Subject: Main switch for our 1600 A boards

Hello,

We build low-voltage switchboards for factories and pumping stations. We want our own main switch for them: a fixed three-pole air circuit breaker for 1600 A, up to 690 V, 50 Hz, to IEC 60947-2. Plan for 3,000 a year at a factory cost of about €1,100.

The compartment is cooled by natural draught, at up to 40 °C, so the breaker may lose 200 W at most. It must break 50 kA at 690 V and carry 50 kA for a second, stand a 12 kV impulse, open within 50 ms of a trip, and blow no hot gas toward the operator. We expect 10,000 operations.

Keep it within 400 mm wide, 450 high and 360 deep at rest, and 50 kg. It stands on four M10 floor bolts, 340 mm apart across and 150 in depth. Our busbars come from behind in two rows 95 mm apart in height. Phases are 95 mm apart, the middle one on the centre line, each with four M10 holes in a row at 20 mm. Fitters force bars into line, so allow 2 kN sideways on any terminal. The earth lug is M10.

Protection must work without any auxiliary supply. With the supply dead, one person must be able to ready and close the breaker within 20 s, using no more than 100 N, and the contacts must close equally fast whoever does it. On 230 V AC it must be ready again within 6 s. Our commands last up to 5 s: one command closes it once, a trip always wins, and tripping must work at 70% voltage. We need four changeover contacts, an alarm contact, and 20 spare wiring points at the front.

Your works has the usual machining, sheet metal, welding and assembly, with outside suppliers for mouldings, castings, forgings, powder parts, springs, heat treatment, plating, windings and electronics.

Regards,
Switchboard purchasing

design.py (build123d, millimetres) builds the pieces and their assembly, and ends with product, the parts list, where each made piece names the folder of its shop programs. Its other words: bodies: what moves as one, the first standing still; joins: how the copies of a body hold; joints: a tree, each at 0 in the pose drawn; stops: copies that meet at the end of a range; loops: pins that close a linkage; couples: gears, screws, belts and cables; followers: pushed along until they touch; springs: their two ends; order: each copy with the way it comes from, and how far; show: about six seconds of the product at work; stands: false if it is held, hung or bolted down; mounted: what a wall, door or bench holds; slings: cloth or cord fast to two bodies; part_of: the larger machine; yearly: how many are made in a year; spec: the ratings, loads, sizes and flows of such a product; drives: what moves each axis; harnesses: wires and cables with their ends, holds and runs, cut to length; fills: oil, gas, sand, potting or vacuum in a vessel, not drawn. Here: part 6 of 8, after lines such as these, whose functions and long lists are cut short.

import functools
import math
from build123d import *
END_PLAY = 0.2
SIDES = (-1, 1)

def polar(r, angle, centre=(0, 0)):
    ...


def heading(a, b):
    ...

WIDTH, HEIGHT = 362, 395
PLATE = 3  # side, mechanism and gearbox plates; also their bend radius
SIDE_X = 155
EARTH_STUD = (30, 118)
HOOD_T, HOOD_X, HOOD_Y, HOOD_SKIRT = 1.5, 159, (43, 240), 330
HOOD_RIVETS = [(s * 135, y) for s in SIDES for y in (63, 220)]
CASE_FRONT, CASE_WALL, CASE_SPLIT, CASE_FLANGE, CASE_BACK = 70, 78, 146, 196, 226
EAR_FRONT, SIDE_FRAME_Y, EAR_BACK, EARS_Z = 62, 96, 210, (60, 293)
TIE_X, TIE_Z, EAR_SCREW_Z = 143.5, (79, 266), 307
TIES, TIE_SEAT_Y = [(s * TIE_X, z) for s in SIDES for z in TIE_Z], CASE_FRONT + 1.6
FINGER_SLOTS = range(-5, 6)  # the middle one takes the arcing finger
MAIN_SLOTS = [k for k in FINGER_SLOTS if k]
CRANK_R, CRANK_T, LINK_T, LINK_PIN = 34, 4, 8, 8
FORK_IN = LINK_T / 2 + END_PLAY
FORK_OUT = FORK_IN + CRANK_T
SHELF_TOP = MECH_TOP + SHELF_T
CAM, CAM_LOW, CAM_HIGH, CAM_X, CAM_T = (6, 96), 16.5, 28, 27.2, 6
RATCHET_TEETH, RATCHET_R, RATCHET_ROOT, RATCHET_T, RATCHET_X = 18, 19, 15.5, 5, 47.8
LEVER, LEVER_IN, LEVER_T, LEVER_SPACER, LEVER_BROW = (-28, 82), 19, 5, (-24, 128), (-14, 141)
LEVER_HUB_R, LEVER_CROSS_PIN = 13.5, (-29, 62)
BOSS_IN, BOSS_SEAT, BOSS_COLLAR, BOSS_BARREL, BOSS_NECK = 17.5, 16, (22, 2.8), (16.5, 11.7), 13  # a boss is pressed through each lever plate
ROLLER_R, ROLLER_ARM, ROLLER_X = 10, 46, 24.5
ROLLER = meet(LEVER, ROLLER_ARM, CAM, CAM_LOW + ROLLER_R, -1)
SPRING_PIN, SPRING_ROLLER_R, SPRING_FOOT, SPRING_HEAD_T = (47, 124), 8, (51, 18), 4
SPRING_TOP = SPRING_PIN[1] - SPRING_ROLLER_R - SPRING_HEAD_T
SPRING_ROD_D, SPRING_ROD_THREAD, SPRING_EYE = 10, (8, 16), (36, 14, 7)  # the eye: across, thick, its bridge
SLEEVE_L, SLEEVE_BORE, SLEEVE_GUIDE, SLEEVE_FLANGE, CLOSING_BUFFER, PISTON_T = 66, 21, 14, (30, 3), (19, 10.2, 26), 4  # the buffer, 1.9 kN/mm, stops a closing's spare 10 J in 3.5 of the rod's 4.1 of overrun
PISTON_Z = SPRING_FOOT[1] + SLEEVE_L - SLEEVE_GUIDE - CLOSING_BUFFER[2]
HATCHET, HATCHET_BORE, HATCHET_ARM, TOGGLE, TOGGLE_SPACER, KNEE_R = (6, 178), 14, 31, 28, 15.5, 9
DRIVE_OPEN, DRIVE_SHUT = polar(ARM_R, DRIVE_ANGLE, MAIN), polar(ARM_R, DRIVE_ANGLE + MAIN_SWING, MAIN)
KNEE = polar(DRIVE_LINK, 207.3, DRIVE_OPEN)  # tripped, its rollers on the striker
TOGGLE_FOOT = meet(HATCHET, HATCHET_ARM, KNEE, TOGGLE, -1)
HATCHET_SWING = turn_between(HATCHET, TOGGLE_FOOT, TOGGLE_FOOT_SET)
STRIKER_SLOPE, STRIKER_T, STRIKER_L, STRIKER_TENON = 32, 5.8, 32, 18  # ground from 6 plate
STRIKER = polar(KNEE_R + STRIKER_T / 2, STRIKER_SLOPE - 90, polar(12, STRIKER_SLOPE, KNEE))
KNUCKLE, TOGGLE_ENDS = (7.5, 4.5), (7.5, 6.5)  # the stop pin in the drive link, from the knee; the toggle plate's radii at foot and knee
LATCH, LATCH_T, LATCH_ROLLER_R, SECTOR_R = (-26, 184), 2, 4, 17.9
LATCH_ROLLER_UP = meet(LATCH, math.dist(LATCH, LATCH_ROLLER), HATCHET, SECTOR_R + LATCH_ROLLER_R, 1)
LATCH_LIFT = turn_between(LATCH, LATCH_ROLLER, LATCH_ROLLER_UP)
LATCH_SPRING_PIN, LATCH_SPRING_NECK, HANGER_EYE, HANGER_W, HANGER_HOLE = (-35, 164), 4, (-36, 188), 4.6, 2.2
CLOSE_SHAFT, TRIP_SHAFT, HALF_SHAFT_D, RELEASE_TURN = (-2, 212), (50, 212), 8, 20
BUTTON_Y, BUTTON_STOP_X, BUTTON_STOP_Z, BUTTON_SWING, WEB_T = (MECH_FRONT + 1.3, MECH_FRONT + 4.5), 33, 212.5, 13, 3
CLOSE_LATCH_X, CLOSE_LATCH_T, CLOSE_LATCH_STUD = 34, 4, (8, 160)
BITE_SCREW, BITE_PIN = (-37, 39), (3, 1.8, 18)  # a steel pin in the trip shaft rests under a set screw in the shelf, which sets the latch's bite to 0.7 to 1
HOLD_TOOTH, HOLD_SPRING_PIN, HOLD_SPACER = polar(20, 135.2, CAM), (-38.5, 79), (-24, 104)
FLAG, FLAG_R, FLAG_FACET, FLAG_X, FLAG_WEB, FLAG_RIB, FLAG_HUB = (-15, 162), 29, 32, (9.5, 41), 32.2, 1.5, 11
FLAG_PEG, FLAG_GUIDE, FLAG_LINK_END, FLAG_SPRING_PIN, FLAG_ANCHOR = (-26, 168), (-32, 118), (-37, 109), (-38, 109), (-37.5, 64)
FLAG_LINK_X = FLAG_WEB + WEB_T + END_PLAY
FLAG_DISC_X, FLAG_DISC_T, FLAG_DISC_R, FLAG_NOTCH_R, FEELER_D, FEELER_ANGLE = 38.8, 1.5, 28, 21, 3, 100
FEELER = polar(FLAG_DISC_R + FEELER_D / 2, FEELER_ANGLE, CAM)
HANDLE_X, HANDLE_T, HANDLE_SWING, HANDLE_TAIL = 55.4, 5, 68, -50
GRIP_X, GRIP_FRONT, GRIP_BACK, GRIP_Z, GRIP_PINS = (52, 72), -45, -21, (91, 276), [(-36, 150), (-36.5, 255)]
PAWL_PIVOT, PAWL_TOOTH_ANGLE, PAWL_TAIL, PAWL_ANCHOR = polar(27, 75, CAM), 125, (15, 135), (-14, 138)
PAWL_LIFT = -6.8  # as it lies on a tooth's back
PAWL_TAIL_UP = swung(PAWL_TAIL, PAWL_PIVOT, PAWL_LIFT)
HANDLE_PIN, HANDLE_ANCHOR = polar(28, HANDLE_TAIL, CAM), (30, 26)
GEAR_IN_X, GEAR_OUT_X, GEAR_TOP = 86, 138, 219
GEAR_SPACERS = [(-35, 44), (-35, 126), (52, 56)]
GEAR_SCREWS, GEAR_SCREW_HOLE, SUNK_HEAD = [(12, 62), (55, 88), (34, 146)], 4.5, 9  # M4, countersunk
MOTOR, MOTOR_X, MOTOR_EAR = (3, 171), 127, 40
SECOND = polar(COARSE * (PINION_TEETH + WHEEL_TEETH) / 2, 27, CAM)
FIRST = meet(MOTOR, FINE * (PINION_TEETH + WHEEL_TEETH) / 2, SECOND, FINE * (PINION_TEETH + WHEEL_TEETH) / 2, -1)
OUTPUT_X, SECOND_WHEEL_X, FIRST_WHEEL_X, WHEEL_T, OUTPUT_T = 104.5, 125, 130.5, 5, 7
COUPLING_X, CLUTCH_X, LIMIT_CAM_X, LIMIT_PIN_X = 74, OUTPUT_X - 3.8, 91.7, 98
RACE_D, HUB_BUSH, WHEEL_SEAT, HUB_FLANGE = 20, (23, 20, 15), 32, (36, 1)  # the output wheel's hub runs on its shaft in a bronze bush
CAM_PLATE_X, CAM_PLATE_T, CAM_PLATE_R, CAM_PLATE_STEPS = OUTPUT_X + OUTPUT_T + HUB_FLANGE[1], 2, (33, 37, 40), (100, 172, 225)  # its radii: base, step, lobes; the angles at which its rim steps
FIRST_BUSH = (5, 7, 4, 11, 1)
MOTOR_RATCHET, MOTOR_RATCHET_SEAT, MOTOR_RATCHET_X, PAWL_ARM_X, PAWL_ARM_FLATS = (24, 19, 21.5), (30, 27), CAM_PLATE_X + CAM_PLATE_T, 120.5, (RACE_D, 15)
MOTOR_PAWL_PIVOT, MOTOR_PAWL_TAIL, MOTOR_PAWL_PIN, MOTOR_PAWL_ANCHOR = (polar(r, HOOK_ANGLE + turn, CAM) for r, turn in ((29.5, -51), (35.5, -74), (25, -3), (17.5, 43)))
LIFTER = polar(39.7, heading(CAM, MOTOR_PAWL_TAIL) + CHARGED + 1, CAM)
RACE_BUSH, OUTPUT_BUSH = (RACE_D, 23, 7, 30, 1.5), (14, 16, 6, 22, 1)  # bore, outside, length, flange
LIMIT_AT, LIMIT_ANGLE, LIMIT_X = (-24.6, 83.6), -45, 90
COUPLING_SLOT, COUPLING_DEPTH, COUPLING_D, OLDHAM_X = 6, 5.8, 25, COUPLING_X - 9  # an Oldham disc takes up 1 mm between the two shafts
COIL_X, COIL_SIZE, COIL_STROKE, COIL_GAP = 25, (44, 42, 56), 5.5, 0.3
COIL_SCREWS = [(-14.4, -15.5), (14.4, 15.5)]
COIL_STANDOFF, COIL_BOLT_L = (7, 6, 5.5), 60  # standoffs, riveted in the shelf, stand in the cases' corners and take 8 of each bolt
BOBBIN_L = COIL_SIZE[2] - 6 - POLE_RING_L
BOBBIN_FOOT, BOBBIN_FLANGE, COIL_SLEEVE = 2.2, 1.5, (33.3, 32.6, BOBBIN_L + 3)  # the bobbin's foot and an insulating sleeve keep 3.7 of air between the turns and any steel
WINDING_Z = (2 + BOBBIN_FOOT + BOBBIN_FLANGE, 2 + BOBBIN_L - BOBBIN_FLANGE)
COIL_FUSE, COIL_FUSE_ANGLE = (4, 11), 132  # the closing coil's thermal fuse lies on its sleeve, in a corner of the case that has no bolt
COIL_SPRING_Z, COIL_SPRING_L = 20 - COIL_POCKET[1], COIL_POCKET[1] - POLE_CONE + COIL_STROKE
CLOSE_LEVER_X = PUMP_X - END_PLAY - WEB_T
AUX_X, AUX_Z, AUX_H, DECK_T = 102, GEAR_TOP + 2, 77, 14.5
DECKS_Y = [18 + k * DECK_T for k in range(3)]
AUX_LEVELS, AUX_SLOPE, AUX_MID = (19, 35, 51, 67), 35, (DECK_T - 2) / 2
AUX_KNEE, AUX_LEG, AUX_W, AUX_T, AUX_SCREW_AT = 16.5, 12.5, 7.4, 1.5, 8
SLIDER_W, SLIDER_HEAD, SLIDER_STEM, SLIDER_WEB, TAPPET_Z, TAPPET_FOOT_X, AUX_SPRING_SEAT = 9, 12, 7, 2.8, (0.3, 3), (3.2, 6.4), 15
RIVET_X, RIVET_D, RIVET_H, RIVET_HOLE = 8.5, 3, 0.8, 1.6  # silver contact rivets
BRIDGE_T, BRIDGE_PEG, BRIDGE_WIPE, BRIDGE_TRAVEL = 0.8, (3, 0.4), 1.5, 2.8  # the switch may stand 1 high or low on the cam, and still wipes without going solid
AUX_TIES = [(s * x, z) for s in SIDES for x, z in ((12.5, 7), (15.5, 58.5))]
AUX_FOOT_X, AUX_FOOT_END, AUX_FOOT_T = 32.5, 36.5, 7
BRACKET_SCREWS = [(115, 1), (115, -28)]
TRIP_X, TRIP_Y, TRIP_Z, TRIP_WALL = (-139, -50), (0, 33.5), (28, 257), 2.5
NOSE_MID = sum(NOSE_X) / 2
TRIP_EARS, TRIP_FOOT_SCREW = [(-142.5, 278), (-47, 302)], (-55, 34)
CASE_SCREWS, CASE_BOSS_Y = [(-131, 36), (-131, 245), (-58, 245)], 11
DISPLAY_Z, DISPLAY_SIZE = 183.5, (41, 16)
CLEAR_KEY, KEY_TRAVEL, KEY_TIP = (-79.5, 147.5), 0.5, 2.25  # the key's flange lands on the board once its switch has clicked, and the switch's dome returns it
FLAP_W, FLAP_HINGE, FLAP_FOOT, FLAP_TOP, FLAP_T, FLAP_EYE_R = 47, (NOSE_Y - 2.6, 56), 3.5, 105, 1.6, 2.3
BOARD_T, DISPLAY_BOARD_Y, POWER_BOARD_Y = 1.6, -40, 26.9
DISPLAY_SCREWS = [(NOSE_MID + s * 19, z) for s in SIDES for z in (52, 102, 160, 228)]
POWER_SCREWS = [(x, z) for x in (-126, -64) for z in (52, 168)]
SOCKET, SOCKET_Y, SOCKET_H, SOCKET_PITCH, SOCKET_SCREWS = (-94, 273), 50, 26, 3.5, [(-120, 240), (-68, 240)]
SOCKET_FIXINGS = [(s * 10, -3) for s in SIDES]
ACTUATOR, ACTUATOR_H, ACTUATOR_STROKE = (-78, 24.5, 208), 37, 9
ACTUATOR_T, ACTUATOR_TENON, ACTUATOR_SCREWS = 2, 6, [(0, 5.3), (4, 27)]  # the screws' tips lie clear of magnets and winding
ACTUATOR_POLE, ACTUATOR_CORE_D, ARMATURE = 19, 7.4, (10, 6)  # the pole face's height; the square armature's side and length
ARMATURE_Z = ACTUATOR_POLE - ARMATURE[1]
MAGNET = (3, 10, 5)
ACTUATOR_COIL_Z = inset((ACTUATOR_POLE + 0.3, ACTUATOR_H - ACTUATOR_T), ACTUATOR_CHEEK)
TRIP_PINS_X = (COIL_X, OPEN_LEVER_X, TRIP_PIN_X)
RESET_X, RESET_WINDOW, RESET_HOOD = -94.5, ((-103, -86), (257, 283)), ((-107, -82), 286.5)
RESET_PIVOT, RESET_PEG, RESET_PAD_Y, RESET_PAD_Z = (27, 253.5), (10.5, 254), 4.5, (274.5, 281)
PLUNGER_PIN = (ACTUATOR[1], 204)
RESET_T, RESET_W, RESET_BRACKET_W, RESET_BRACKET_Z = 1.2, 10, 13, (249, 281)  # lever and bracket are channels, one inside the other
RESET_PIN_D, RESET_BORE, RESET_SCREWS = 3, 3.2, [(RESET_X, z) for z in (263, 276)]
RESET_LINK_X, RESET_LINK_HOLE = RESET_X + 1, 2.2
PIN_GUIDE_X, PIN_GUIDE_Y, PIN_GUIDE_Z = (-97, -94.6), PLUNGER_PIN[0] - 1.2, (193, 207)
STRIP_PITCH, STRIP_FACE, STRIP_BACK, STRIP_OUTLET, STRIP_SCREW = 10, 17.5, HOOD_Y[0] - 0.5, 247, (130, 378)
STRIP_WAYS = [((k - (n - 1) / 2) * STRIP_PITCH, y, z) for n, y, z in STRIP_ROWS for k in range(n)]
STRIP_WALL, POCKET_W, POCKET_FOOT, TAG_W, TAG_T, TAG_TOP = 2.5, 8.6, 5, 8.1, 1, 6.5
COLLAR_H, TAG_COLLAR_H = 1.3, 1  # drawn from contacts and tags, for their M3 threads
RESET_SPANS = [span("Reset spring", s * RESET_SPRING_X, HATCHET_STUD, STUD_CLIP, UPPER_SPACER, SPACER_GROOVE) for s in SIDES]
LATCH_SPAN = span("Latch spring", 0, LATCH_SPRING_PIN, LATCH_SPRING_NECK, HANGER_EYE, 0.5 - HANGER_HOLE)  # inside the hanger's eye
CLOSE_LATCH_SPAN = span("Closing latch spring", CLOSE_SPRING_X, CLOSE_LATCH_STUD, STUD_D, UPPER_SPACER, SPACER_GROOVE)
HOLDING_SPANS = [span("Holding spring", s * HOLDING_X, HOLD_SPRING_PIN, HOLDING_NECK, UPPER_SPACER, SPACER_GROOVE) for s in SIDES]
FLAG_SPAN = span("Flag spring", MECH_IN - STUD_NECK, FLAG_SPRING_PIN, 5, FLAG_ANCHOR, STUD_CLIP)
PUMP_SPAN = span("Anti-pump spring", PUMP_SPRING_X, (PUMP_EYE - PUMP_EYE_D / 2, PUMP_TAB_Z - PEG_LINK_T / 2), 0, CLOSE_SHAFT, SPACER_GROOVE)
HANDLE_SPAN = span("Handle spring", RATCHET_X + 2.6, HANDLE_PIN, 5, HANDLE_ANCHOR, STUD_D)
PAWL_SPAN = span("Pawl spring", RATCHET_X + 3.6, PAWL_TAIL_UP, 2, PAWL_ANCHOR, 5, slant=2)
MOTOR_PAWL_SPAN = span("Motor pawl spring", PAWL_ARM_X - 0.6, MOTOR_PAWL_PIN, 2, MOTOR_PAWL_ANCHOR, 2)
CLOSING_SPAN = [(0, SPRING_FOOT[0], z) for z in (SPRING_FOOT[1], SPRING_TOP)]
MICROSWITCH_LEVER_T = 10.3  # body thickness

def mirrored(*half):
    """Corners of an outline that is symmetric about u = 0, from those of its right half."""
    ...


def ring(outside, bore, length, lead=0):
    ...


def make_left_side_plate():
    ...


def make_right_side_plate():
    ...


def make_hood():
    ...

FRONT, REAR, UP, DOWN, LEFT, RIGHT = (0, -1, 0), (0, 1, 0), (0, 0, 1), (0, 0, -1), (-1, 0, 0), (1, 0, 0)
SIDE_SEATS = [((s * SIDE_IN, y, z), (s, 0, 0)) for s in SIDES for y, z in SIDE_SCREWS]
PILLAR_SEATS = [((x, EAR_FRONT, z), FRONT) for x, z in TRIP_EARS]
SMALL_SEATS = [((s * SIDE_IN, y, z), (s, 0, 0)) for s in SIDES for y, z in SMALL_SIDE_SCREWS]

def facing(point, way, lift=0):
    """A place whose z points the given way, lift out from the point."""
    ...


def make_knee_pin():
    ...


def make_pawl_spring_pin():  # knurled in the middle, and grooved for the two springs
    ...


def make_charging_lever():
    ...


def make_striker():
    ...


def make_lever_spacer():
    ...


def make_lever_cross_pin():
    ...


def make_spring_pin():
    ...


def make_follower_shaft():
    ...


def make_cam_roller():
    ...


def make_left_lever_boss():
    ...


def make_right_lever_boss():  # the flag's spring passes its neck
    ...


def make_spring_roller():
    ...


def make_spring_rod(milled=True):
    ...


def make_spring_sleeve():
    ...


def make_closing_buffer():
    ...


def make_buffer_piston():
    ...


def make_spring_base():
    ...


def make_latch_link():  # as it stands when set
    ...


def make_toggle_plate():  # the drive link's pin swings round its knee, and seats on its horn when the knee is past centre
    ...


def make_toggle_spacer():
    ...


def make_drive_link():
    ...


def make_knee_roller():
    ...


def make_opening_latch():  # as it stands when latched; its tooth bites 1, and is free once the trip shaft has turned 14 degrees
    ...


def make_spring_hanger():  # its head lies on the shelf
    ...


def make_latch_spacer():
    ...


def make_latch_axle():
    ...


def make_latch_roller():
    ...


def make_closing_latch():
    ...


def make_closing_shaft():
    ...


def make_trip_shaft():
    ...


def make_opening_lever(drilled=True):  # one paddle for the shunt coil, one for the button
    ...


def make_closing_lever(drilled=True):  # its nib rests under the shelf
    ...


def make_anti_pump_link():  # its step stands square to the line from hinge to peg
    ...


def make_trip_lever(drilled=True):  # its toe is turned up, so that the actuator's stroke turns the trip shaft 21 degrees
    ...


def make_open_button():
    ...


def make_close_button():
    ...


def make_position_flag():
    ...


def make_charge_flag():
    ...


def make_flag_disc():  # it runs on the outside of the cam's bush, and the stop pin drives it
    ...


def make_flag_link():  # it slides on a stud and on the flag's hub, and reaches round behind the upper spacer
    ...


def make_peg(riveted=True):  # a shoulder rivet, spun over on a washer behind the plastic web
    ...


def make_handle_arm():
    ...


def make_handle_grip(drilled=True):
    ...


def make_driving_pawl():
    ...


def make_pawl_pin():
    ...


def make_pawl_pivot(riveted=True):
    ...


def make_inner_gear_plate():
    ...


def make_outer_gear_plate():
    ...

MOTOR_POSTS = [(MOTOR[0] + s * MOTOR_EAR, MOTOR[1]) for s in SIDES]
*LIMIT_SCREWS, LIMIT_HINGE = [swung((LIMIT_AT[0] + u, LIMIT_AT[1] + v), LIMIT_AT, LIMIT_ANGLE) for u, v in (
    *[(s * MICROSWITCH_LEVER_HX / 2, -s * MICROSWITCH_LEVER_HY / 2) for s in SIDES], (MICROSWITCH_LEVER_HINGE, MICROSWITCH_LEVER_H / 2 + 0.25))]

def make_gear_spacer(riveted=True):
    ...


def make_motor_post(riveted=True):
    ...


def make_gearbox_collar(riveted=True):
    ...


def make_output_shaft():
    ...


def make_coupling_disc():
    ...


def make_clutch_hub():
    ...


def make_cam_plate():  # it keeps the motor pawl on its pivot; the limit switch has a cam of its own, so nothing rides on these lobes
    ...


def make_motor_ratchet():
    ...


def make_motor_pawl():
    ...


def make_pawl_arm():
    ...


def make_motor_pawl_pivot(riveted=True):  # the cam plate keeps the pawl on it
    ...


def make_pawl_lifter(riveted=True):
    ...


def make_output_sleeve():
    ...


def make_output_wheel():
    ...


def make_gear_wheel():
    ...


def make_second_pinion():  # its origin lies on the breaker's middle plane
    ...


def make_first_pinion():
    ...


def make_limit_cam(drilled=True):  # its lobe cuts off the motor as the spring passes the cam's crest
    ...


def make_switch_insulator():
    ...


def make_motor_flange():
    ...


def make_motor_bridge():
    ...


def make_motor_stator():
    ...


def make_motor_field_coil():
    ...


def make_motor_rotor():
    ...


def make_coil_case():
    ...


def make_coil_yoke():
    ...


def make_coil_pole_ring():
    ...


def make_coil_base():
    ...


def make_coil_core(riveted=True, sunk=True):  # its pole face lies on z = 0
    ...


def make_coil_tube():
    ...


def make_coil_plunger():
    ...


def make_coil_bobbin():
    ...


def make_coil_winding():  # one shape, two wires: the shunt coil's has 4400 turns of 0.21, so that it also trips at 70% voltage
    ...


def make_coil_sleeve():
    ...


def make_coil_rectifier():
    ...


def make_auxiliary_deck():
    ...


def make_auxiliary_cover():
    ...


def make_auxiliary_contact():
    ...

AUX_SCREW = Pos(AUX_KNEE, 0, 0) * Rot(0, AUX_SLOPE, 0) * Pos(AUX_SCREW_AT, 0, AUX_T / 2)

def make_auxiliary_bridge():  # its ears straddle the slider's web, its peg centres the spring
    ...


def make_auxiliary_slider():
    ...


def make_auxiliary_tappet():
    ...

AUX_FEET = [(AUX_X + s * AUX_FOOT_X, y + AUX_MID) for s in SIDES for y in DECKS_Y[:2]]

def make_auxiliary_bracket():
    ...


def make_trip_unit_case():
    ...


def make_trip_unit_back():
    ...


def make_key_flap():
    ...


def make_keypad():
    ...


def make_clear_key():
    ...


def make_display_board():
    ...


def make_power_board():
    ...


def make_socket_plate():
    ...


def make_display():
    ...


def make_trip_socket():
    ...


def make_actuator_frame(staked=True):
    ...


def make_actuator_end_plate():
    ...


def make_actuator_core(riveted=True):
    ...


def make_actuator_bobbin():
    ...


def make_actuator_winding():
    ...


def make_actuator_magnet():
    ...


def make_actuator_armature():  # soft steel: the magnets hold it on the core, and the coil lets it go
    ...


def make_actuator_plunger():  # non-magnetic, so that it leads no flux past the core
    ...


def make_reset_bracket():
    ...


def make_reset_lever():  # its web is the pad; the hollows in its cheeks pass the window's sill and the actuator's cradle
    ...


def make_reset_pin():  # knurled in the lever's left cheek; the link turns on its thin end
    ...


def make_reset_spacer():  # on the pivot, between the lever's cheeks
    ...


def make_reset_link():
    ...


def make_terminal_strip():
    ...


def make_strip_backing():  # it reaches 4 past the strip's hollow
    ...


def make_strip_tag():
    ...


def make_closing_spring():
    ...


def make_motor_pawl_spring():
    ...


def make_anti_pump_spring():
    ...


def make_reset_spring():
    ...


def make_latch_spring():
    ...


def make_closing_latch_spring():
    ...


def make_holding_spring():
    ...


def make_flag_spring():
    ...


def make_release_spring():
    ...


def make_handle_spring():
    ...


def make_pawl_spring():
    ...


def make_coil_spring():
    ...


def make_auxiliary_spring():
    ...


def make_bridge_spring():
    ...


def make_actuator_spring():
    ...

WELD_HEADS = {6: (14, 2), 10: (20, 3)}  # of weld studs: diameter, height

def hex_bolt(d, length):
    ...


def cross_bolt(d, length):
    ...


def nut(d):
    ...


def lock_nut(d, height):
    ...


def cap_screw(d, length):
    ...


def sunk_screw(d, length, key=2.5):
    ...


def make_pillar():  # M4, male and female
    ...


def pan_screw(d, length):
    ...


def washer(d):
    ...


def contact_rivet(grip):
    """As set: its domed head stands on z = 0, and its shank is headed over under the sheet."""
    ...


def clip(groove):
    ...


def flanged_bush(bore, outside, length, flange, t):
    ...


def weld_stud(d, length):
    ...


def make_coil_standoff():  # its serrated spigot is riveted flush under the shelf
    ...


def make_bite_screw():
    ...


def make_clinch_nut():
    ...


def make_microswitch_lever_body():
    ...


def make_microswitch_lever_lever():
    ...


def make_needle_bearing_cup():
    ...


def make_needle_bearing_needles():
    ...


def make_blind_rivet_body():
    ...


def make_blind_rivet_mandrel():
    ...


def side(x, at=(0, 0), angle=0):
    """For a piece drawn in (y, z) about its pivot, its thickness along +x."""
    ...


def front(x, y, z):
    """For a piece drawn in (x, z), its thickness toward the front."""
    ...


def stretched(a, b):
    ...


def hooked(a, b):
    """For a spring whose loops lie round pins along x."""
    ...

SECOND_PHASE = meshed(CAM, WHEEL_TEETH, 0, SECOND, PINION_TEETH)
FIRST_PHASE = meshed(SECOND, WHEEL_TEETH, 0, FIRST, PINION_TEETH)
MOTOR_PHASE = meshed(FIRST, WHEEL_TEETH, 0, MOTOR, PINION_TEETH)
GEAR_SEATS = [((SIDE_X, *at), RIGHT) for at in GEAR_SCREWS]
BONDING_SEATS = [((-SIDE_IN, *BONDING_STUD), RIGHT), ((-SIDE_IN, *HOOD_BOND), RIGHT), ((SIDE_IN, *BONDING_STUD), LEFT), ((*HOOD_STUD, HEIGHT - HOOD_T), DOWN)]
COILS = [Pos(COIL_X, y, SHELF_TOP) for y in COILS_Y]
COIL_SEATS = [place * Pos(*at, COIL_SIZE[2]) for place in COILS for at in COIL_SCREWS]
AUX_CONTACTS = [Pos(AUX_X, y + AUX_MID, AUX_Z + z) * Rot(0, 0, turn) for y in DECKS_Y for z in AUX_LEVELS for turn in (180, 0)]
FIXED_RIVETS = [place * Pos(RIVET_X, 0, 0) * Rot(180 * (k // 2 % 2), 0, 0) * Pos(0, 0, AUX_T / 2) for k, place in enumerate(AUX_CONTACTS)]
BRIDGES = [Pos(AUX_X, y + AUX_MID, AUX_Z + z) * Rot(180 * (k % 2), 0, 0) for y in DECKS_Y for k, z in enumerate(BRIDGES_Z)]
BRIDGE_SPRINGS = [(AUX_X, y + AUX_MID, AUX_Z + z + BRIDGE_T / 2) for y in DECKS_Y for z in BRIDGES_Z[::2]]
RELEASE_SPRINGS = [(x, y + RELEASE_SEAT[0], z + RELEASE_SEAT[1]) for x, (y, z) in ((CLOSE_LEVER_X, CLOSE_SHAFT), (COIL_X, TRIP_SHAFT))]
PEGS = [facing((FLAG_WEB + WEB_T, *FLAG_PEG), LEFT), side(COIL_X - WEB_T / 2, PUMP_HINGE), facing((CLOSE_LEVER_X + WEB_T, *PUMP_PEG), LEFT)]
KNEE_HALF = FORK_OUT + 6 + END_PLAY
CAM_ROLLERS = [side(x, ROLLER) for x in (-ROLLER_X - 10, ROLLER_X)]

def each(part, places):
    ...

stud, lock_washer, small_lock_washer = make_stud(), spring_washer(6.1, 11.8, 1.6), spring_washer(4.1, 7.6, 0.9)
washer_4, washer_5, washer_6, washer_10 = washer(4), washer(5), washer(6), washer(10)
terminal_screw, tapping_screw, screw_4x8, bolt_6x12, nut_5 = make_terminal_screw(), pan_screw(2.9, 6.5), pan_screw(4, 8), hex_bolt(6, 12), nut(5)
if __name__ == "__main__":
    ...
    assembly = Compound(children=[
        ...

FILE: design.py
        side(0, HOLD_SPRING_PIN) * make_pawl_spring_pin(),  # Pawl spring pin-1
        *each(make_holding_spring(), [hooked(*ends) for ends in HOLDING_SPANS]),  # Holding spring
        *each(make_charging_lever(), [side(x, LEVER) for x in (-LEVER_IN - LEVER_T, LEVER_IN)]),  # Charging lever
        facing((-BOSS_IN, *LEVER), LEFT) * make_left_lever_boss(),  # Left lever boss-1
        facing((BOSS_IN, *LEVER), RIGHT) * make_right_lever_boss(),  # Right lever boss-1
        side(0, LEVER_CROSS_PIN) * make_lever_cross_pin(),  # Lever cross pin-1
        Pos(0, *STRIKER) * Rot(STRIKER_SLOPE, 0, 0) * Pos(0, 0, -STRIKER_T / 2) * make_striker(),  # Striker-1
        side(0, LEVER_SPACER) * make_lever_spacer(),  # Lever spacer-1
        side(0, SPRING_PIN) * make_spring_pin(),  # Spring pin-1
        side(0, ROLLER) * make_follower_shaft(),  # Follower shaft-1
        *each(make_needle_bearing_cup(), CAM_ROLLERS),  # Needle bearing cup
        *each(make_needle_bearing_needles(), CAM_ROLLERS),  # Needle bearing needles
        *each(make_cam_roller(), CAM_ROLLERS),  # Cam roller
        *each(clip(8), [side(x, ROLLER, 90) for x in (-ROLLER_X - 11 - END_PLAY, ROLLER_X + 10 + END_PLAY)]),  # Roller clip
        *each(make_spring_roller(), [side(x + END_PLAY, SPRING_PIN) for x in (-LEVER_IN, SPRING_EYE[1] / 2)]),  # Spring roller
        Pos(0, SPRING_FOOT[0], SPRING_TOP) * make_spring_rod(),  # Spring rod-1
        Pos(0, *SPRING_FOOT) * make_spring_sleeve(),  # Spring sleeve-1
        Pos(0, *SPRING_FOOT) * make_spring_base(),  # Spring base-1
        stretched(*CLOSING_SPAN) * make_closing_spring(),  # Closing spring-1
        Pos(0, SPRING_FOOT[0], PISTON_Z) * make_closing_buffer(),  # Closing buffer-1
        facing((0, SPRING_FOOT[0], PISTON_Z), DOWN) * make_buffer_piston(),  # Buffer piston-1
        facing((0, SPRING_FOOT[0], PISTON_Z), DOWN, PISTON_T) * lock_nut(8, 9.2),  # Piston nut-1
        # toggle and latches
        side(-LINK_T / 2, HATCHET, -HATCHET_SWING) * make_latch_link(),  # Latch link-1
        *each(make_reset_spring(), [hooked(*ends) for ends in RESET_SPANS]),  # Reset spring
        *each(make_toggle_plate(), [side(x, TOGGLE_FOOT, heading(TOGGLE_FOOT, KNEE)) for x in (-FORK_OUT, FORK_IN)]),  # Toggle plate
        side(0, polar(TOGGLE_SPACER, heading(TOGGLE_FOOT, KNEE), TOGGLE_FOOT)) * make_toggle_spacer(),  # Toggle spacer-1
        side(-LINK_T / 2, KNEE, heading(KNEE, DRIVE_OPEN)) * make_drive_link(),  # Drive link-1
        side(-8, KNEE, heading(KNEE, DRIVE_OPEN)) * Pos(*KNUCKLE) * ring(4, 0, 16, 0.3),  # Knuckle pin-1
        side(-KNEE_HALF, KNEE) * make_knee_pin(),  # Knee pin-1
        *each(make_knee_roller(), [side(x, KNEE) for x in (-KNEE_HALF, KNEE_HALF - 6)]),  # Knee roller
        *each(make_opening_latch(), [side(x, LATCH, LATCH_LIFT) for x in (-FORK_IN - LATCH_T, FORK_IN)]),  # Opening latch
        side(0, LATCH_SPRING_PIN) * make_latch_spacer(),  # Latch spacer-1
        side(0, LATCH_ROLLER_UP) * make_latch_axle(),  # Latch axle-1
        side(-LINK_T / 2, LATCH_ROLLER_UP) * make_latch_roller(),  # Latch roller-1
        front(0, HANGER_EYE[0] + 0.5, HANGER_EYE[1]) * make_spring_hanger(),  # Spring hanger-1
        hooked(*LATCH_SPAN) * make_latch_spring(),  # Latch spring-1

        side(CLOSE_LATCH_X, HATCHET) * make_closing_latch(),  # Closing latch-1
        hooked(*CLOSE_LATCH_SPAN) * make_closing_latch_spring(),  # Closing latch spring-1
        side(0, CLOSE_SHAFT) * make_closing_shaft(),  # Closing shaft-1
        side(0, TRIP_SHAFT) * make_trip_shaft(),  # Trip shaft-1
        side(CLOSE_LEVER_X, CLOSE_SHAFT) * make_closing_lever(),  # Closing lever-1
        side(COIL_X, TRIP_SHAFT) * make_opening_lever(),  # Opening lever-1
        side(ACTUATOR[0], TRIP_SHAFT) * make_trip_lever(),  # Trip lever-1
        *each(ring(2, 1.2, 12), [facing((CLOSE_LEVER_X, *CLOSE_SHAFT), REAR, -6), *[facing((x, *TRIP_SHAFT), UP, -6) for x in TRIP_PINS_X]]),  # Lever pin
        facing((BITE_SCREW[0], *TRIP_SHAFT), FRONT, -HALF_SHAFT_D / 2) * ring(*BITE_PIN),  # Bite pin-1
        Pos(*BITE_SCREW, SHELF_TOP) * make_bite_screw(),  # Bite screw-1
        *each(make_release_spring(), [Pos(*at) for at in RELEASE_SPRINGS]),  # Release spring
        Pos(0, *LATCH) * make_open_button(),  # Open button-1
        Pos(0, *LATCH) * make_close_button(),  # Close button-1
        Location() * make_anti_pump_link(),  # Anti-pump link-1
        hooked(*PUMP_SPAN) * make_anti_pump_spring(),  # Anti-pump spring-1
        *each(make_peg(), PEGS),  # Peg
        *each(washer(3), [place * Pos(0, 0, WEB_T) for place in PEGS]),  # Peg washer
        # flags
        Pos(0, *FLAG) * make_position_flag(),  # Position flag-1
        Pos(0, *FLAG) * make_charge_flag(),  # Charge flag-1
        side(FLAG_LINK_X, FLAG_PEG) * make_flag_link(),  # Flag link-1
        side(FLAG_LINK_X - 0.3, FEELER) * ring(FEELER_D, 0, 6, 0.3),  # Feeler pin-1
        side(FLAG_DISC_X, CAM) * make_flag_disc(),  # Flag disc-1
        hooked(*FLAG_SPAN) * make_flag_spring(),  # Flag spring-1
        # charging handle
        side(RATCHET_X + RATCHET_T, CAM) * washer(12),  # Handle washer-1
        side(HANDLE_X, CAM) * make_handle_arm(),  # Handle arm-1
        side(HANDLE_X, CAM) * ring(14, 12, HANDLE_T, 0.3),  # Handle bush-1
        Location() * make_handle_grip(),  # Handle grip-1
        *each(ring(3, 1.8, 18), [side(GRIP_X[0] + 1, at) for at in GRIP_PINS]),  # Grip pin
        side(RATCHET_X, PAWL_PIVOT, PAWL_LIFT) * make_driving_pawl(),  # Driving pawl-1
        *each(make_pawl_pin(), [facing((HANDLE_X, *at), LEFT) for at in (PAWL_ANCHOR, HANDLE_PIN)] + [facing((FLAG_LINK_X, *FLAG_SPRING_PIN), LEFT)]),  # Pawl pin
        side(RATCHET_X, PAWL_TAIL_UP) * ring(2, 1.2, 8),  # Pawl tail pin-1
        facing((HANDLE_X, *PAWL_PIVOT), RIGHT) * make_pawl_pivot(),  # Pawl pivot-1
        hooked(*PAWL_SPAN) * make_pawl_spring(),  # Pawl spring-1
        hooked(*HANDLE_SPAN) * make_handle_spring(),  # Handle spring-1
        # motor drive
        Location() * make_outer_gear_plate(),  # Outer gear plate-1
        side(GEAR_IN_X, CAM) * make_inner_gear_plate(),  # Inner gear plate-1
        *each(make_gear_spacer(), [side(GEAR_IN_X + PLATE, at) for at in GEAR_SPACERS]),  # Gear spacer
        *each(nut_5, [facing((GEAR_IN_X, *at), LEFT) for at in GEAR_SPACERS]),  # Gearbox nut
        *each(make_motor_post(), [side(MOTOR_X, at) for at in MOTOR_POSTS]),  # Motor post
        *each(nut_5, [facing((MOTOR_X - 2, *at), LEFT) for at in MOTOR_POSTS]),  # Motor nut
        side(MOTOR_X, MOTOR) * make_motor_flange(),  # Motor flange-1
        side(MOTOR_X, MOTOR) * make_motor_bridge(),  # Motor bridge-1
        side(MOTOR_X, MOTOR) * make_motor_stator(),  # Motor stator-1
        *each(make_motor_field_coil(), [side(MOTOR_X - back, MOTOR, turn) * Rot(flip, 0, 0) for back, flip in ((22, 0), (39, 180)) for turn in (0, 180)]),  # Motor field coil
        side(MOTOR_X, MOTOR, MOTOR_PHASE) * make_motor_rotor(),  # Motor rotor-1
        side(0, FIRST, FIRST_PHASE) * make_first_pinion(),  # First pinion-1
        side(0, SECOND, SECOND_PHASE) * make_second_pinion(),  # Second pinion-1
        *each(make_gear_wheel(), [side(FIRST_WHEEL_X, FIRST), side(SECOND_WHEEL_X, SECOND)]),  # Gear wheel
        *each(flanged_bush(6, 10, 10, 14, 2), [facing((GEAR_OUT_X, *FIRST), LEFT), facing((GEAR_OUT_X, *SECOND), LEFT), side(GEAR_IN_X + PLATE, SECOND)]),  # Pinion bush
        side(GEAR_OUT_X + 8 + END_PLAY, FIRST) * clip(5),  # Pinion clip-1
        facing((GEAR_IN_X, *CAM), LEFT) * flanged_bush(*RACE_BUSH),  # Race bush-1
        side(GEAR_OUT_X + PLATE, CAM) * flanged_bush(*OUTPUT_BUSH),  # Output bush-1
        side(COUPLING_X, CAM) * make_output_shaft(),  # Output shaft-1
        side(OLDHAM_X, CAM) * make_coupling_disc(),  # Coupling disc-1
        facing((GEAR_IN_X, *FIRST), LEFT) * flanged_bush(*FIRST_BUSH),  # First pinion bush-1
        side(CLUTCH_X + 2, CAM) * ring(*HUB_BUSH, 0.3),  # Hub bush-1
        side(CLUTCH_X, CAM) * make_clutch_hub(),  # Clutch hub-1
        side(OUTPUT_X, CAM) * make_output_wheel(),  # Output wheel-1
        side(CAM_PLATE_X, CAM) * make_cam_plate(),  # Cam plate-1
        side(MOTOR_RATCHET_X, CAM) * make_motor_ratchet(),  # Motor ratchet-1
        side(MOTOR_RATCHET_X + END_PLAY, MOTOR_PAWL_PIVOT) * make_motor_pawl(),  # Motor pawl-1
        side(PAWL_ARM_X, CAM) * make_pawl_arm(),  # Pawl arm-1
        side(PAWL_ARM_X, MOTOR_PAWL_PIVOT) * make_motor_pawl_pivot(),  # Motor pawl pivot-1
        *each(ring(2, 1.2, 6), [side(MOTOR_RATCHET_X + 1, MOTOR_PAWL_PIN), side(PAWL_ARM_X - 2.5, MOTOR_PAWL_ANCHOR)]),  # Motor pawl pin
        hooked(*MOTOR_PAWL_SPAN) * make_motor_pawl_spring(),  # Motor pawl spring-1
        side(GEAR_OUT_X, LIFTER) * make_pawl_lifter(),  # Pawl lifter-1
        side(PAWL_ARM_X + PLATE, CAM) * make_output_sleeve(),  # Output sleeve-1
        side(LIMIT_CAM_X, CAM) * make_limit_cam(),  # Limit cam-1
        facing((LIMIT_PIN_X, *CAM), REAR, -12) * ring(3, 1.8, 24),  # Limit cam pin-1
        side(LIMIT_X, LIMIT_AT, LIMIT_ANGLE) * make_microswitch_lever_body(),  # Limit switch-1
        side(LIMIT_X, LIMIT_AT, LIMIT_ANGLE) * make_microswitch_lever_lever(),  # Limit switch lever-1
        *each(make_switch_insulator(), [side(x, LIMIT_AT) for x in (LIMIT_X - 1, LIMIT_X + MICROSWITCH_LEVER_T)]),  # Switch insulator
        *each(pan_screw(3, 20), [side(LIMIT_X + MICROSWITCH_LEVER_T + 1, at) for at in LIMIT_SCREWS]),  # Switch screw
        *each(make_gearbox_collar(), [facing((GEAR_OUT_X + PLATE, *at), LEFT) for at in GEAR_SCREWS]),  # Gearbox collar
        *each(sunk_screw(4, 10), [facing(*seat) for seat in GEAR_SEATS]),  # Gearbox bolt
        # closing coil in front, shunt coil behind
        *each(make_coil_case(), COILS),  # Coil case
        *each(make_coil_yoke(), COILS),  # Coil yoke
        *each(make_coil_pole_ring(), [place * Pos(0, 0, 2 + BOBBIN_L) for place in COILS]),  # Coil pole ring
        *each(make_coil_base(), COILS),  # Coil base
        *each(make_coil_core(), [place * facing((0, 0, 20), DOWN) for place in COILS]),  # Coil core
        *each(make_coil_tube(), COILS),  # Coil tube
        *each(make_coil_plunger(), COILS),  # Coil plunger
        *each(make_coil_bobbin(), COILS),  # Coil bobbin
        *each(make_coil_winding(), [place * Pos(0, 0, WINDING_Z[0]) for place in COILS]),  # Coil winding
        COILS[0] * Pos(*polar((COIL_SLEEVE[0] + COIL_FUSE[0]) / 2, COIL_FUSE_ANGLE), (sum(WINDING_Z) - COIL_FUSE[1]) / 2) * ring(COIL_FUSE[0], 0, COIL_FUSE[1], 0.3),  # Closing fuse-1
        *each(make_coil_sleeve(), [place * Pos(0, 0, 2) for place in COILS]),  # Coil sleeve
        *each(make_coil_rectifier(), [place * Pos(0, COIL_SLEEVE[0] / 2, 4.5) for place in COILS]),  # Coil rectifier
        *each(make_coil_spring(), [place * Pos(0, 0, COIL_SPRING_Z) for place in COILS]),  # Coil spring
        *each(washer_4, COIL_SEATS),  # Coil washer
        *each(small_lock_washer, [place * Pos(0, 0, 0.8) for place in COIL_SEATS]),  # Coil lock washer
        *each(make_coil_standoff(), [place * Pos(*at) for place in COILS for at in COIL_SCREWS]),  # Coil standoff
        *each(cross_bolt(4, COIL_BOLT_L), [place * Pos(0, 0, 1.7) for place in COIL_SEATS]),  # Coil bolt
        # auxiliary switch
        Pos(0, 0, GEAR_TOP) * make_auxiliary_bracket(),  # Auxiliary bracket-1
        *each(small_lock_washer, [Pos(*at, AUX_Z) for at in BRACKET_SCREWS]),  # Bracket lock washer
        *each(screw_4x8, [Pos(*at, AUX_Z + 0.9) for at in BRACKET_SCREWS]),  # Bracket screw
        *each(make_auxiliary_deck(), [Pos(AUX_X, y, AUX_Z) for y in DECKS_Y]),  # Auxiliary deck
        front(AUX_X, DECKS_Y[0], AUX_Z) * make_auxiliary_cover(),  # Auxiliary cover-1
        *each(make_auxiliary_contact(), AUX_CONTACTS),  # Auxiliary contact
        *each(contact_rivet(AUX_T), FIXED_RIVETS),  # Fixed rivet
        *each(terminal_screw, [place * AUX_SCREW for place in AUX_CONTACTS]),  # Auxiliary screw
        *each(make_auxiliary_slider(), [Pos(AUX_X, y, AUX_Z) for y in DECKS_Y]),  # Auxiliary slider
        *each(make_auxiliary_bridge(), BRIDGES),  # Auxiliary bridge
        *each(contact_rivet(BRIDGE_T), [place * Pos(s * RIVET_X, 0, -BRIDGE_T / 2) * Rot(180, 0, 0) for place in BRIDGES for s in SIDES]),  # Bridge rivet
        *each(make_bridge_spring(), [Pos(*at) for at in BRIDGE_SPRINGS]),  # Bridge spring
        *each(make_auxiliary_spring(), [Pos(AUX_X, y + AUX_MID, AUX_Z + TAPPET_Z[1]) for y in DECKS_Y]),  # Auxiliary spring
        Pos(AUX_X, 0, AUX_Z) * make_auxiliary_tappet(),  # Auxiliary tappet-1
        *each(pan_screw(2.9, 9.5), [facing((AUX_X, y + AUX_MID, AUX_Z + TAPPET_Z[0]), DOWN) for y in DECKS_Y]),  # Tappet screw
        *each(pan_screw(3, 50), [facing((AUX_X + x, DECKS_Y[0] - 2, AUX_Z + z), FRONT) for x, z in AUX_TIES]),  # Deck screw
        *each(nut(3), [facing((AUX_X + x, DECKS_Y[-1] + DECK_T, AUX_Z + z), REAR) for x, z in AUX_TIES]),  # Deck nut
        *each(pan_screw(4, 10), [Pos(*at, AUX_Z + AUX_FOOT_T) for at in AUX_FEET]),  # Deck foot screw
        # trip unit
        Location() * make_trip_unit_back(),  # Trip unit back-1
        Location() * make_trip_unit_case(),  # Trip unit case-1
        *each(pan_screw(2.9, 9.5), [facing((x, CASE_BOSS_Y + TRIP_WALL, z), REAR) for x, z in CASE_SCREWS]),  # Trip case screw
        *each(make_pillar(), [facing(*seat) for seat in PILLAR_SEATS]),  # Trip pillar
        *each(screw_4x8, [facing((x, TRIP_Y[0], z), FRONT) for x, z in TRIP_EARS]),  # Trip ear screw
        facing((TRIP_FOOT_SCREW[0], TRIP_Y[0], TRIP_FOOT_SCREW[1]), FRONT) * cap_screw(4, 80),  # Trip foot screw-1
        Pos(NOSE_MID, *FLAP_HINGE) * make_key_flap(),  # Key flap-1
        *each(ring(2, 1.2, 6), [side(NOSE_MID + s * (FLAP_W / 2 - 3.3) - 3, FLAP_HINGE) for s in SIDES]),  # Flap pin
        Location() * make_keypad(),  # Keypad-1
        front(CLEAR_KEY[0], DISPLAY_BOARD_Y, CLEAR_KEY[1]) * make_clear_key(),  # Clear key-1
        front(0, DISPLAY_BOARD_Y + BOARD_T, 0) * make_display_board(),  # Display board-1
        front(NOSE_MID, DISPLAY_BOARD_Y, DISPLAY_Z) * make_display(),  # Display-1
        *each(tapping_screw, [facing((x, DISPLAY_BOARD_Y + BOARD_T, z), REAR) for x, z in DISPLAY_SCREWS]),  # Display board screw
        front(0, POWER_BOARD_Y + BOARD_T, 0) * make_power_board(),  # Power board-1
        *each(tapping_screw, [facing((x, POWER_BOARD_Y, z), FRONT) for x, z in POWER_SCREWS]),  # Power board screw
        front(0, SOCKET_Y + BOARD_T, 0) * make_socket_plate(),  # Socket plate-1
        *each(tapping_screw, [facing((x, SOCKET_Y + BOARD_T, z), REAR) for x, z in SOCKET_SCREWS]),  # Socket plate screw
        front(SOCKET[0], SOCKET_Y, SOCKET[1]) * make_trip_socket(),  # Trip socket-1
        *each(pan_screw(3, 6), [facing((SOCKET[0] + x, SOCKET_Y + BOARD_T, SOCKET[1] + z), REAR) for x, z in SOCKET_FIXINGS]),  # Socket screw
        Pos(*ACTUATOR) * make_actuator_frame(),  # Actuator frame-1
        Pos(*ACTUATOR) * make_actuator_end_plate(),  # Actuator end plate-1
        Pos(*ACTUATOR) * make_actuator_core(),  # Actuator core-1
        Pos(*ACTUATOR) * make_actuator_bobbin(),  # Actuator bobbin-1
        Pos(*ACTUATOR) * Pos(0, 0, ACTUATOR_COIL_Z[0]) * make_actuator_winding(),  # Actuator winding-1
        *each(make_actuator_magnet(), [Pos(*ACTUATOR) * Pos(s * (ARMATURE[0] + MAGNET[0]) / 2, 0, ARMATURE_Z + ARMATURE[1] / 2) for s in SIDES]),  # Actuator magnet
        Pos(*ACTUATOR) * make_actuator_plunger(),  # Actuator plunger-1
        Pos(*ACTUATOR) * Pos(0, 0, ARMATURE_Z) * make_actuator_armature(),  # Actuator armature-1
        Pos(*ACTUATOR) * Pos(0, 0, ACTUATOR_POLE) * make_actuator_spring(),  # Actuator spring-1
        *each(pan_screw(3, 4), [side(ACTUATOR[0] + 13.05, (ACTUATOR[1] + y, ACTUATOR[2] + z)) for y, z in ACTUATOR_SCREWS]),  # Actuator screw
        side(PIN_GUIDE_X[0] + 0.5, PLUNGER_PIN) * ring(2, 1.2, 20),  # Plunger pin-1
        Pos(RESET_X, 0, 0) * make_reset_bracket(),  # Reset bracket-1
        *each(tapping_screw, [facing((x, TRIP_Y[1] + TRIP_WALL, z), REAR) for x, z in RESET_SCREWS]),  # Reset screw
        side(RESET_X - 7, RESET_PIVOT) * ring(RESET_PIN_D, 1.8, 14),  # Reset pivot-1
        side(RESET_X, RESET_PIVOT) * make_reset_spacer(),  # Reset spacer-1
        Pos(RESET_X, 0, 0) * make_reset_lever(),  # Reset lever-1
        side(RESET_X, RESET_PEG) * make_reset_pin(),  # Reset pin-1
        side(RESET_X + RESET_W / 2 - RESET_T - 0.5, RESET_PEG) * washer(3),  # Reset washer-1
        side(RESET_LINK_X, RESET_PEG, heading(RESET_PEG, PLUNGER_PIN)) * make_reset_link(),  # Reset link-1
        # side plates, hood and terminal strip
        Location() * make_left_side_plate(),  # Left side plate-1
        Location() * make_right_side_plate(),  # Right side plate-1
        *each(washer_6, [facing(*seat, PLATE) for seat in SIDE_SEATS]),  # Side washer
        *each(lock_washer, [facing(*seat, PLATE + 1.6) for seat in SIDE_SEATS]),  # Side lock washer
        *each(hex_bolt(6, 16), [facing(*seat, PLATE + 3.2) for seat in SIDE_SEATS]),  # Side bolt
        *each(washer_4, [facing(*seat, PLATE) for seat in SMALL_SEATS]),  # Small side washer
        *each(small_lock_washer, [facing(*seat, PLATE + 0.8) for seat in SMALL_SEATS]),  # Small side lock washer
        *each(hex_bolt(4, 12), [facing(*seat, PLATE + 1.7) for seat in SMALL_SEATS]),  # Small side bolt
        *each(cap_screw(6, 150), [facing((x, CASE_FRONT, z), FRONT) for x, z in TIES]),  # Tie bolt
        *each(washer_6, [facing((x, y, z), way) for y, way in ((EAR_BACK, REAR), (TIE_SEAT_Y, FRONT)) for x, z in TIES]),  # Tie washer
        *each(lock_washer, [facing((x, EAR_BACK, z), REAR, 1.6) for x, z in TIES]),  # Tie lock washer
        *each(nut(6), [facing((x, EAR_BACK, z), REAR, 3.2) for x, z in TIES]),  # Tie nut
        *each(pan_screw(6, 20), [facing((s * TIE_X, EAR_FRONT, EAR_SCREW_Z), FRONT) for s in SIDES]),  # Ear screw
        facing((-SIDE_X, *EARTH_STUD), LEFT) * weld_stud(10, 14),  # Earth stud-1
        *each(washer_10, [facing((-SIDE_X, *EARTH_STUD), LEFT, WELD_HEADS[10][1] + lift) for lift in (0, 2)]),  # Earth washer
        facing((-SIDE_X, *EARTH_STUD), LEFT, WELD_HEADS[10][1] + 4) * nut(10),  # Earth nut-1
        *each(weld_stud(6, 8), [facing(*seat) for seat in BONDING_SEATS]),  # Bonding stud
        *each(nut(6), [facing(*seat, WELD_HEADS[6][1]) for seat in BONDING_SEATS]),  # Bonding nut
        Location() * make_hood(),  # Hood-1
        *each(make_blind_rivet_body(), [Pos(*at, HEIGHT) for at in HOOD_RIVETS]),  # Hood rivet
        *each(make_blind_rivet_mandrel(), [Pos(*at, HEIGHT) for at in HOOD_RIVETS]),  # Hood rivet mandrel
        *each(make_clinch_nut(), [facing((x, HOOD_Y[0] + HOOD_T, z), REAR) for x, z in mirrored(STRIP_SCREW)]),  # Clinch nut
        front(0, HOOD_Y[0], 0) * make_strip_backing(),  # Strip backing-1
        Location() * make_terminal_strip(),  # Terminal strip-1
        *each(make_strip_tag(), [front(*way) for way in STRIP_WAYS]),  # Strip tag
        *each(terminal_screw, [front(*way) * Pos(0, 0, TAG_T) for way in STRIP_WAYS]),  # Terminal screw
        *each(washer_5, [facing((x, 39, z), FRONT) for x, z in mirrored(STRIP_SCREW)]),  # Strip washer
        *each(pan_screw(5, 10), [facing((x, 39, z), FRONT, 1) for x, z in mirrored(STRIP_SCREW)]),  # Strip screw
    ])


# ================================================================ product
def of(name, *numbers):
    return [f"{name}-{n}" for n in numbers]


def upto(name, count, lot=1):
    """The lot-th run of count copies."""
    return of(name, *range((lot - 1) * count + 1, lot * count + 1))


def ones(*names, n=1):
    return [f"{name}-{n}" for name in names]


def fingers(n):
    """The fingers of pole n from left to right: body, blade and tip."""
    blades, tips = (upto(name, len(MAIN_SLOTS), n) for name in ("Finger", "Contact tip"))
    blades.insert(FINGER_SLOTS.index(0), f"Arcing finger-{n}")
    tips.insert(FINGER_SLOTS.index(0), f"Arcing tip-{n}")
    return [(blade.lower().replace("-", " "), blade, tip) for blade, tip in zip(blades, tips)]


def made(material, finish, *names, **more):
    return {name: {"folder": name.lower().replace(" ", "_").replace("-", "_"), "material": material, "finish": finish, **more} for name in names}


def bought(what, *names, **more):
    return {name: {"bought": what, **more} for name in names}


def thread(d, pitch, start, end, male=False):
    return {"male": male, "d": d, "pitch": pitch, "from": start, "to": end}


def joined(how, host, *copies):
    return [[copy, host, how] for copy in copies]


def hinge(name, on, at, travel=None, x=0, **more):
    return {"name": name, "type": "hinge", "on": on, "moves": name, "at": [x, *at], "axis": RIGHT, **({"range": travel} if travel else {}), **more}


def slide(name, on, at, axis, travel, **more):
    return {"name": name, "type": "slide", "on": on, "moves": name, "at": at, "axis": axis, "range": travel, **more}

def loop(a, b, at, x=0, slot=None):
    return {"between": [a, b], "at": [x, *at], "axis": RIGHT, **({} if slot is None else {"type": "slot", "along": [0, *polar(1, slot)]})}


def spring(copy, a, b, ends):
    return {"copy": copy, "from": [a, ends[0]], "to": [b, ends[1]]}


def upright(x, y, z, length):
    return (x, y, z), (x, y, z + length)


def put(way, travel, *copies):
    return {"put": list(copies), "from": way, "travel": travel}


def in_turn(way, travel, *copies):
    return [put(way, travel, copy) for copy in copies]


def led(copy, *path):
    return {"put": [copy], "path": list(path)}


def wound(copy):
    return {"put": [copy], "in_place": "wound"}


def group(name, first, *steps):
    return {"group": name, "steps": [{"put": [first]}, *steps]}


ZINC, BLACK, BRIGHT, BRASS = "zinc steel", "blackened steel", "bright steel", "brass"
MOTOR_UNIT = "universal motor 230 V, 85 W, 3400 rpm, 65 x 17 stator, shaft cut as a pinion m0.8 z12"
SWITCH_UNIT = "lever microswitch V3, roller lever 25 mm, 16 A 250 V"
DAMPER_UNIT = "hydraulic shock absorber M12 x 1, stroke 10, 12 J a stroke, to 4 m/s, steel cap, spring return"
NEEDLE_UNIT, RIVET_UNIT = "drawn cup needle bearing HK1010, 10 x 14 x 10", "blind rivet 3.2 x 8, dome, aluminium, grip 3.5 to 5"
BRONZE = {"material": "sintered bronze", "finish": "bronze"}
PHASES = (1, 2, 3)
UPPER_TERMINALS, LOWER_TERMINALS = ones("Upper left terminal", "Upper terminal", "Upper right terminal"), ["Lower outer terminal-1", "Lower terminal-1", "Lower outer terminal-2"]
pieces = {
    **made("mild steel S235", "#4a4c58 paint", "Left side plate", "Right side plate"),
    **made("steel DC01", "#6f7690 paint", "Hood"),
    **made("SMC", "#16171c plastic", "Front casing", "Rear casing"),
    **made("BMC", "#23252b plastic", "Carrier", "Chute body", "Chute baffle", "Chute cap", "Bearing cap"),
    **made("copper ETP", "silver", "Upper left terminal", "Upper terminal", "Upper right terminal", "Lower terminal", "Lower outer terminal", "Finger", "Arcing finger", "Braid shoe"),
    **made("copper ETP", "nickel", "Arc horn"),
    **made("silver contact AgNi", "silver", "Contact tip"),
    **made("silver contact AgSnO2", "silver", "Fixed contact"),
    **made("tungsten-copper contact", "copper", "Arcing tip", "Horn pad"),
    **made("G10 laminate", "#b5a85a plastic", "Pole link", "Arc barrier", "Socket plate", "Sensor former"),
    **made("G10 laminate", "#d8d2c8 plastic", "Switch insulator"),
    **made("steel DC01", ZINC, "Top clamp", "Bottom clamp", "Shelf", "Spring hanger", "Auxiliary bracket", "Coil base", "Actuator end plate", "Pin keeper", "Reset bracket", "Reset lever"),
    **made("steel DC01", BLACK, "Coil yoke"),
    **made("steel DC01", ZINC, "Actuator frame", set=True),
    **made("steel DC01", "nickel", "Splitter", "Front runner", "Rear runner"),
    **made("mild steel S235", ZINC, "Rear rail", "Inner gear plate", "Outer gear plate", "Flag link", "Flag disc", "Anti-pump link", "Reset link", "Holding pawl", "Pawl block", "Cam plate"),
    **made("structural steel S355", BLACK, "Main shaft", "Pole crank", "Middle crank", "Shaft arm", "Spring arm", "Damper arm", "Auxiliary cam", "Interlock arm", "Anti-pump arm", "Handle arm"),
    **made("structural steel S355", ZINC, "Left mechanism plate", "Right mechanism plate"), **made("structural steel S355", ZINC, "Post", set=True),
    **made("steel C45", ZINC, "Charging lever", "Toggle plate", "Drive link", "Pawl pin", "Pawl arm", "Spring base", "Spring rod"),
    **made("case-hardening steel 16MnCr5", ZINC, "Cam", "Holding ratchet", "Handle ratchet", "Driving pawl", "Motor ratchet", "Motor pawl", "Latch link", "Opening latch", "Closing latch", "Striker"),
    **made("alloy steel 42CrMo4", BRIGHT, "Cam shaft", "Pivot shaft", "Latch shaft", "Coupling disc", "Latch link shaft", "Knee pin", "Kicker pin", "Spring pin", "Cam stop pin", "Latch axle", "Closing shaft", "Trip shaft"),
    **made("alloy steel 42CrMo4", BRIGHT, "Pawl pivot", "Motor pawl pivot", "Pawl lifter", set=True),
    **made("bearing steel 100Cr6", BRIGHT, "Follower shaft", "Cam roller", "Spring roller", "Knee roller", "Latch roller", "Output shaft"),
    **made("steel C45", BLACK, "First pinion", "Second pinion", "Gear wheel", "Output wheel"),
    **made("free-cutting steel 11SMnPb30", ZINC, "Interlock pin", "Cam sleeve", "Pawl hub", "Pawl spacer", "Lever spacer", "Toggle spacer", "Spring sleeve", "Latch spacer", "Latch link sleeve",
           "Left lever boss", "Right lever boss", "Lever cross pin", "Reset spacer", "Reset pin", "Clutch hub", "Output sleeve", "Buffer piston", "Coil pole ring", "Coil plunger"),
    **made("mild steel S235", "nickel", "Actuator armature"),
    **made("stainless steel 303", "stainless steel", "Actuator plunger"),
    **made("mild steel S235", ZINC, "Lower spacer", "Upper spacer", "Gear spacer", "Motor post", "Gearbox collar", "Coil core", "Actuator core", set=True),
    **made("cold-heading steel C10C", ZINC, "Peg", set=True),
    **made("bolt steel 23MnB4", ZINC, "Stud", "Link pin", "Middle pin", "Pawl spring pin"),
    **made("stainless steel 17-4PH", "stainless steel", "Finger pin"),
    **made("brass C360", "nickel", "Coil tube"),
    **made("brass C260", "nickel", "Strip tag", threads=[thread(3, 0.5, (0, 0, TAG_T), (0, 0, -TAG_COLLAR_H))]),
    **made("brass C260", "nickel", "Auxiliary contact", threads=[thread(3, 0.5, tuple(AUX_SCREW.position), tuple((AUX_SCREW * Pos(0, 0, -AUX_T - COLLAR_H)).position))]),
    **made("brass C260", "silver", "Auxiliary bridge"),
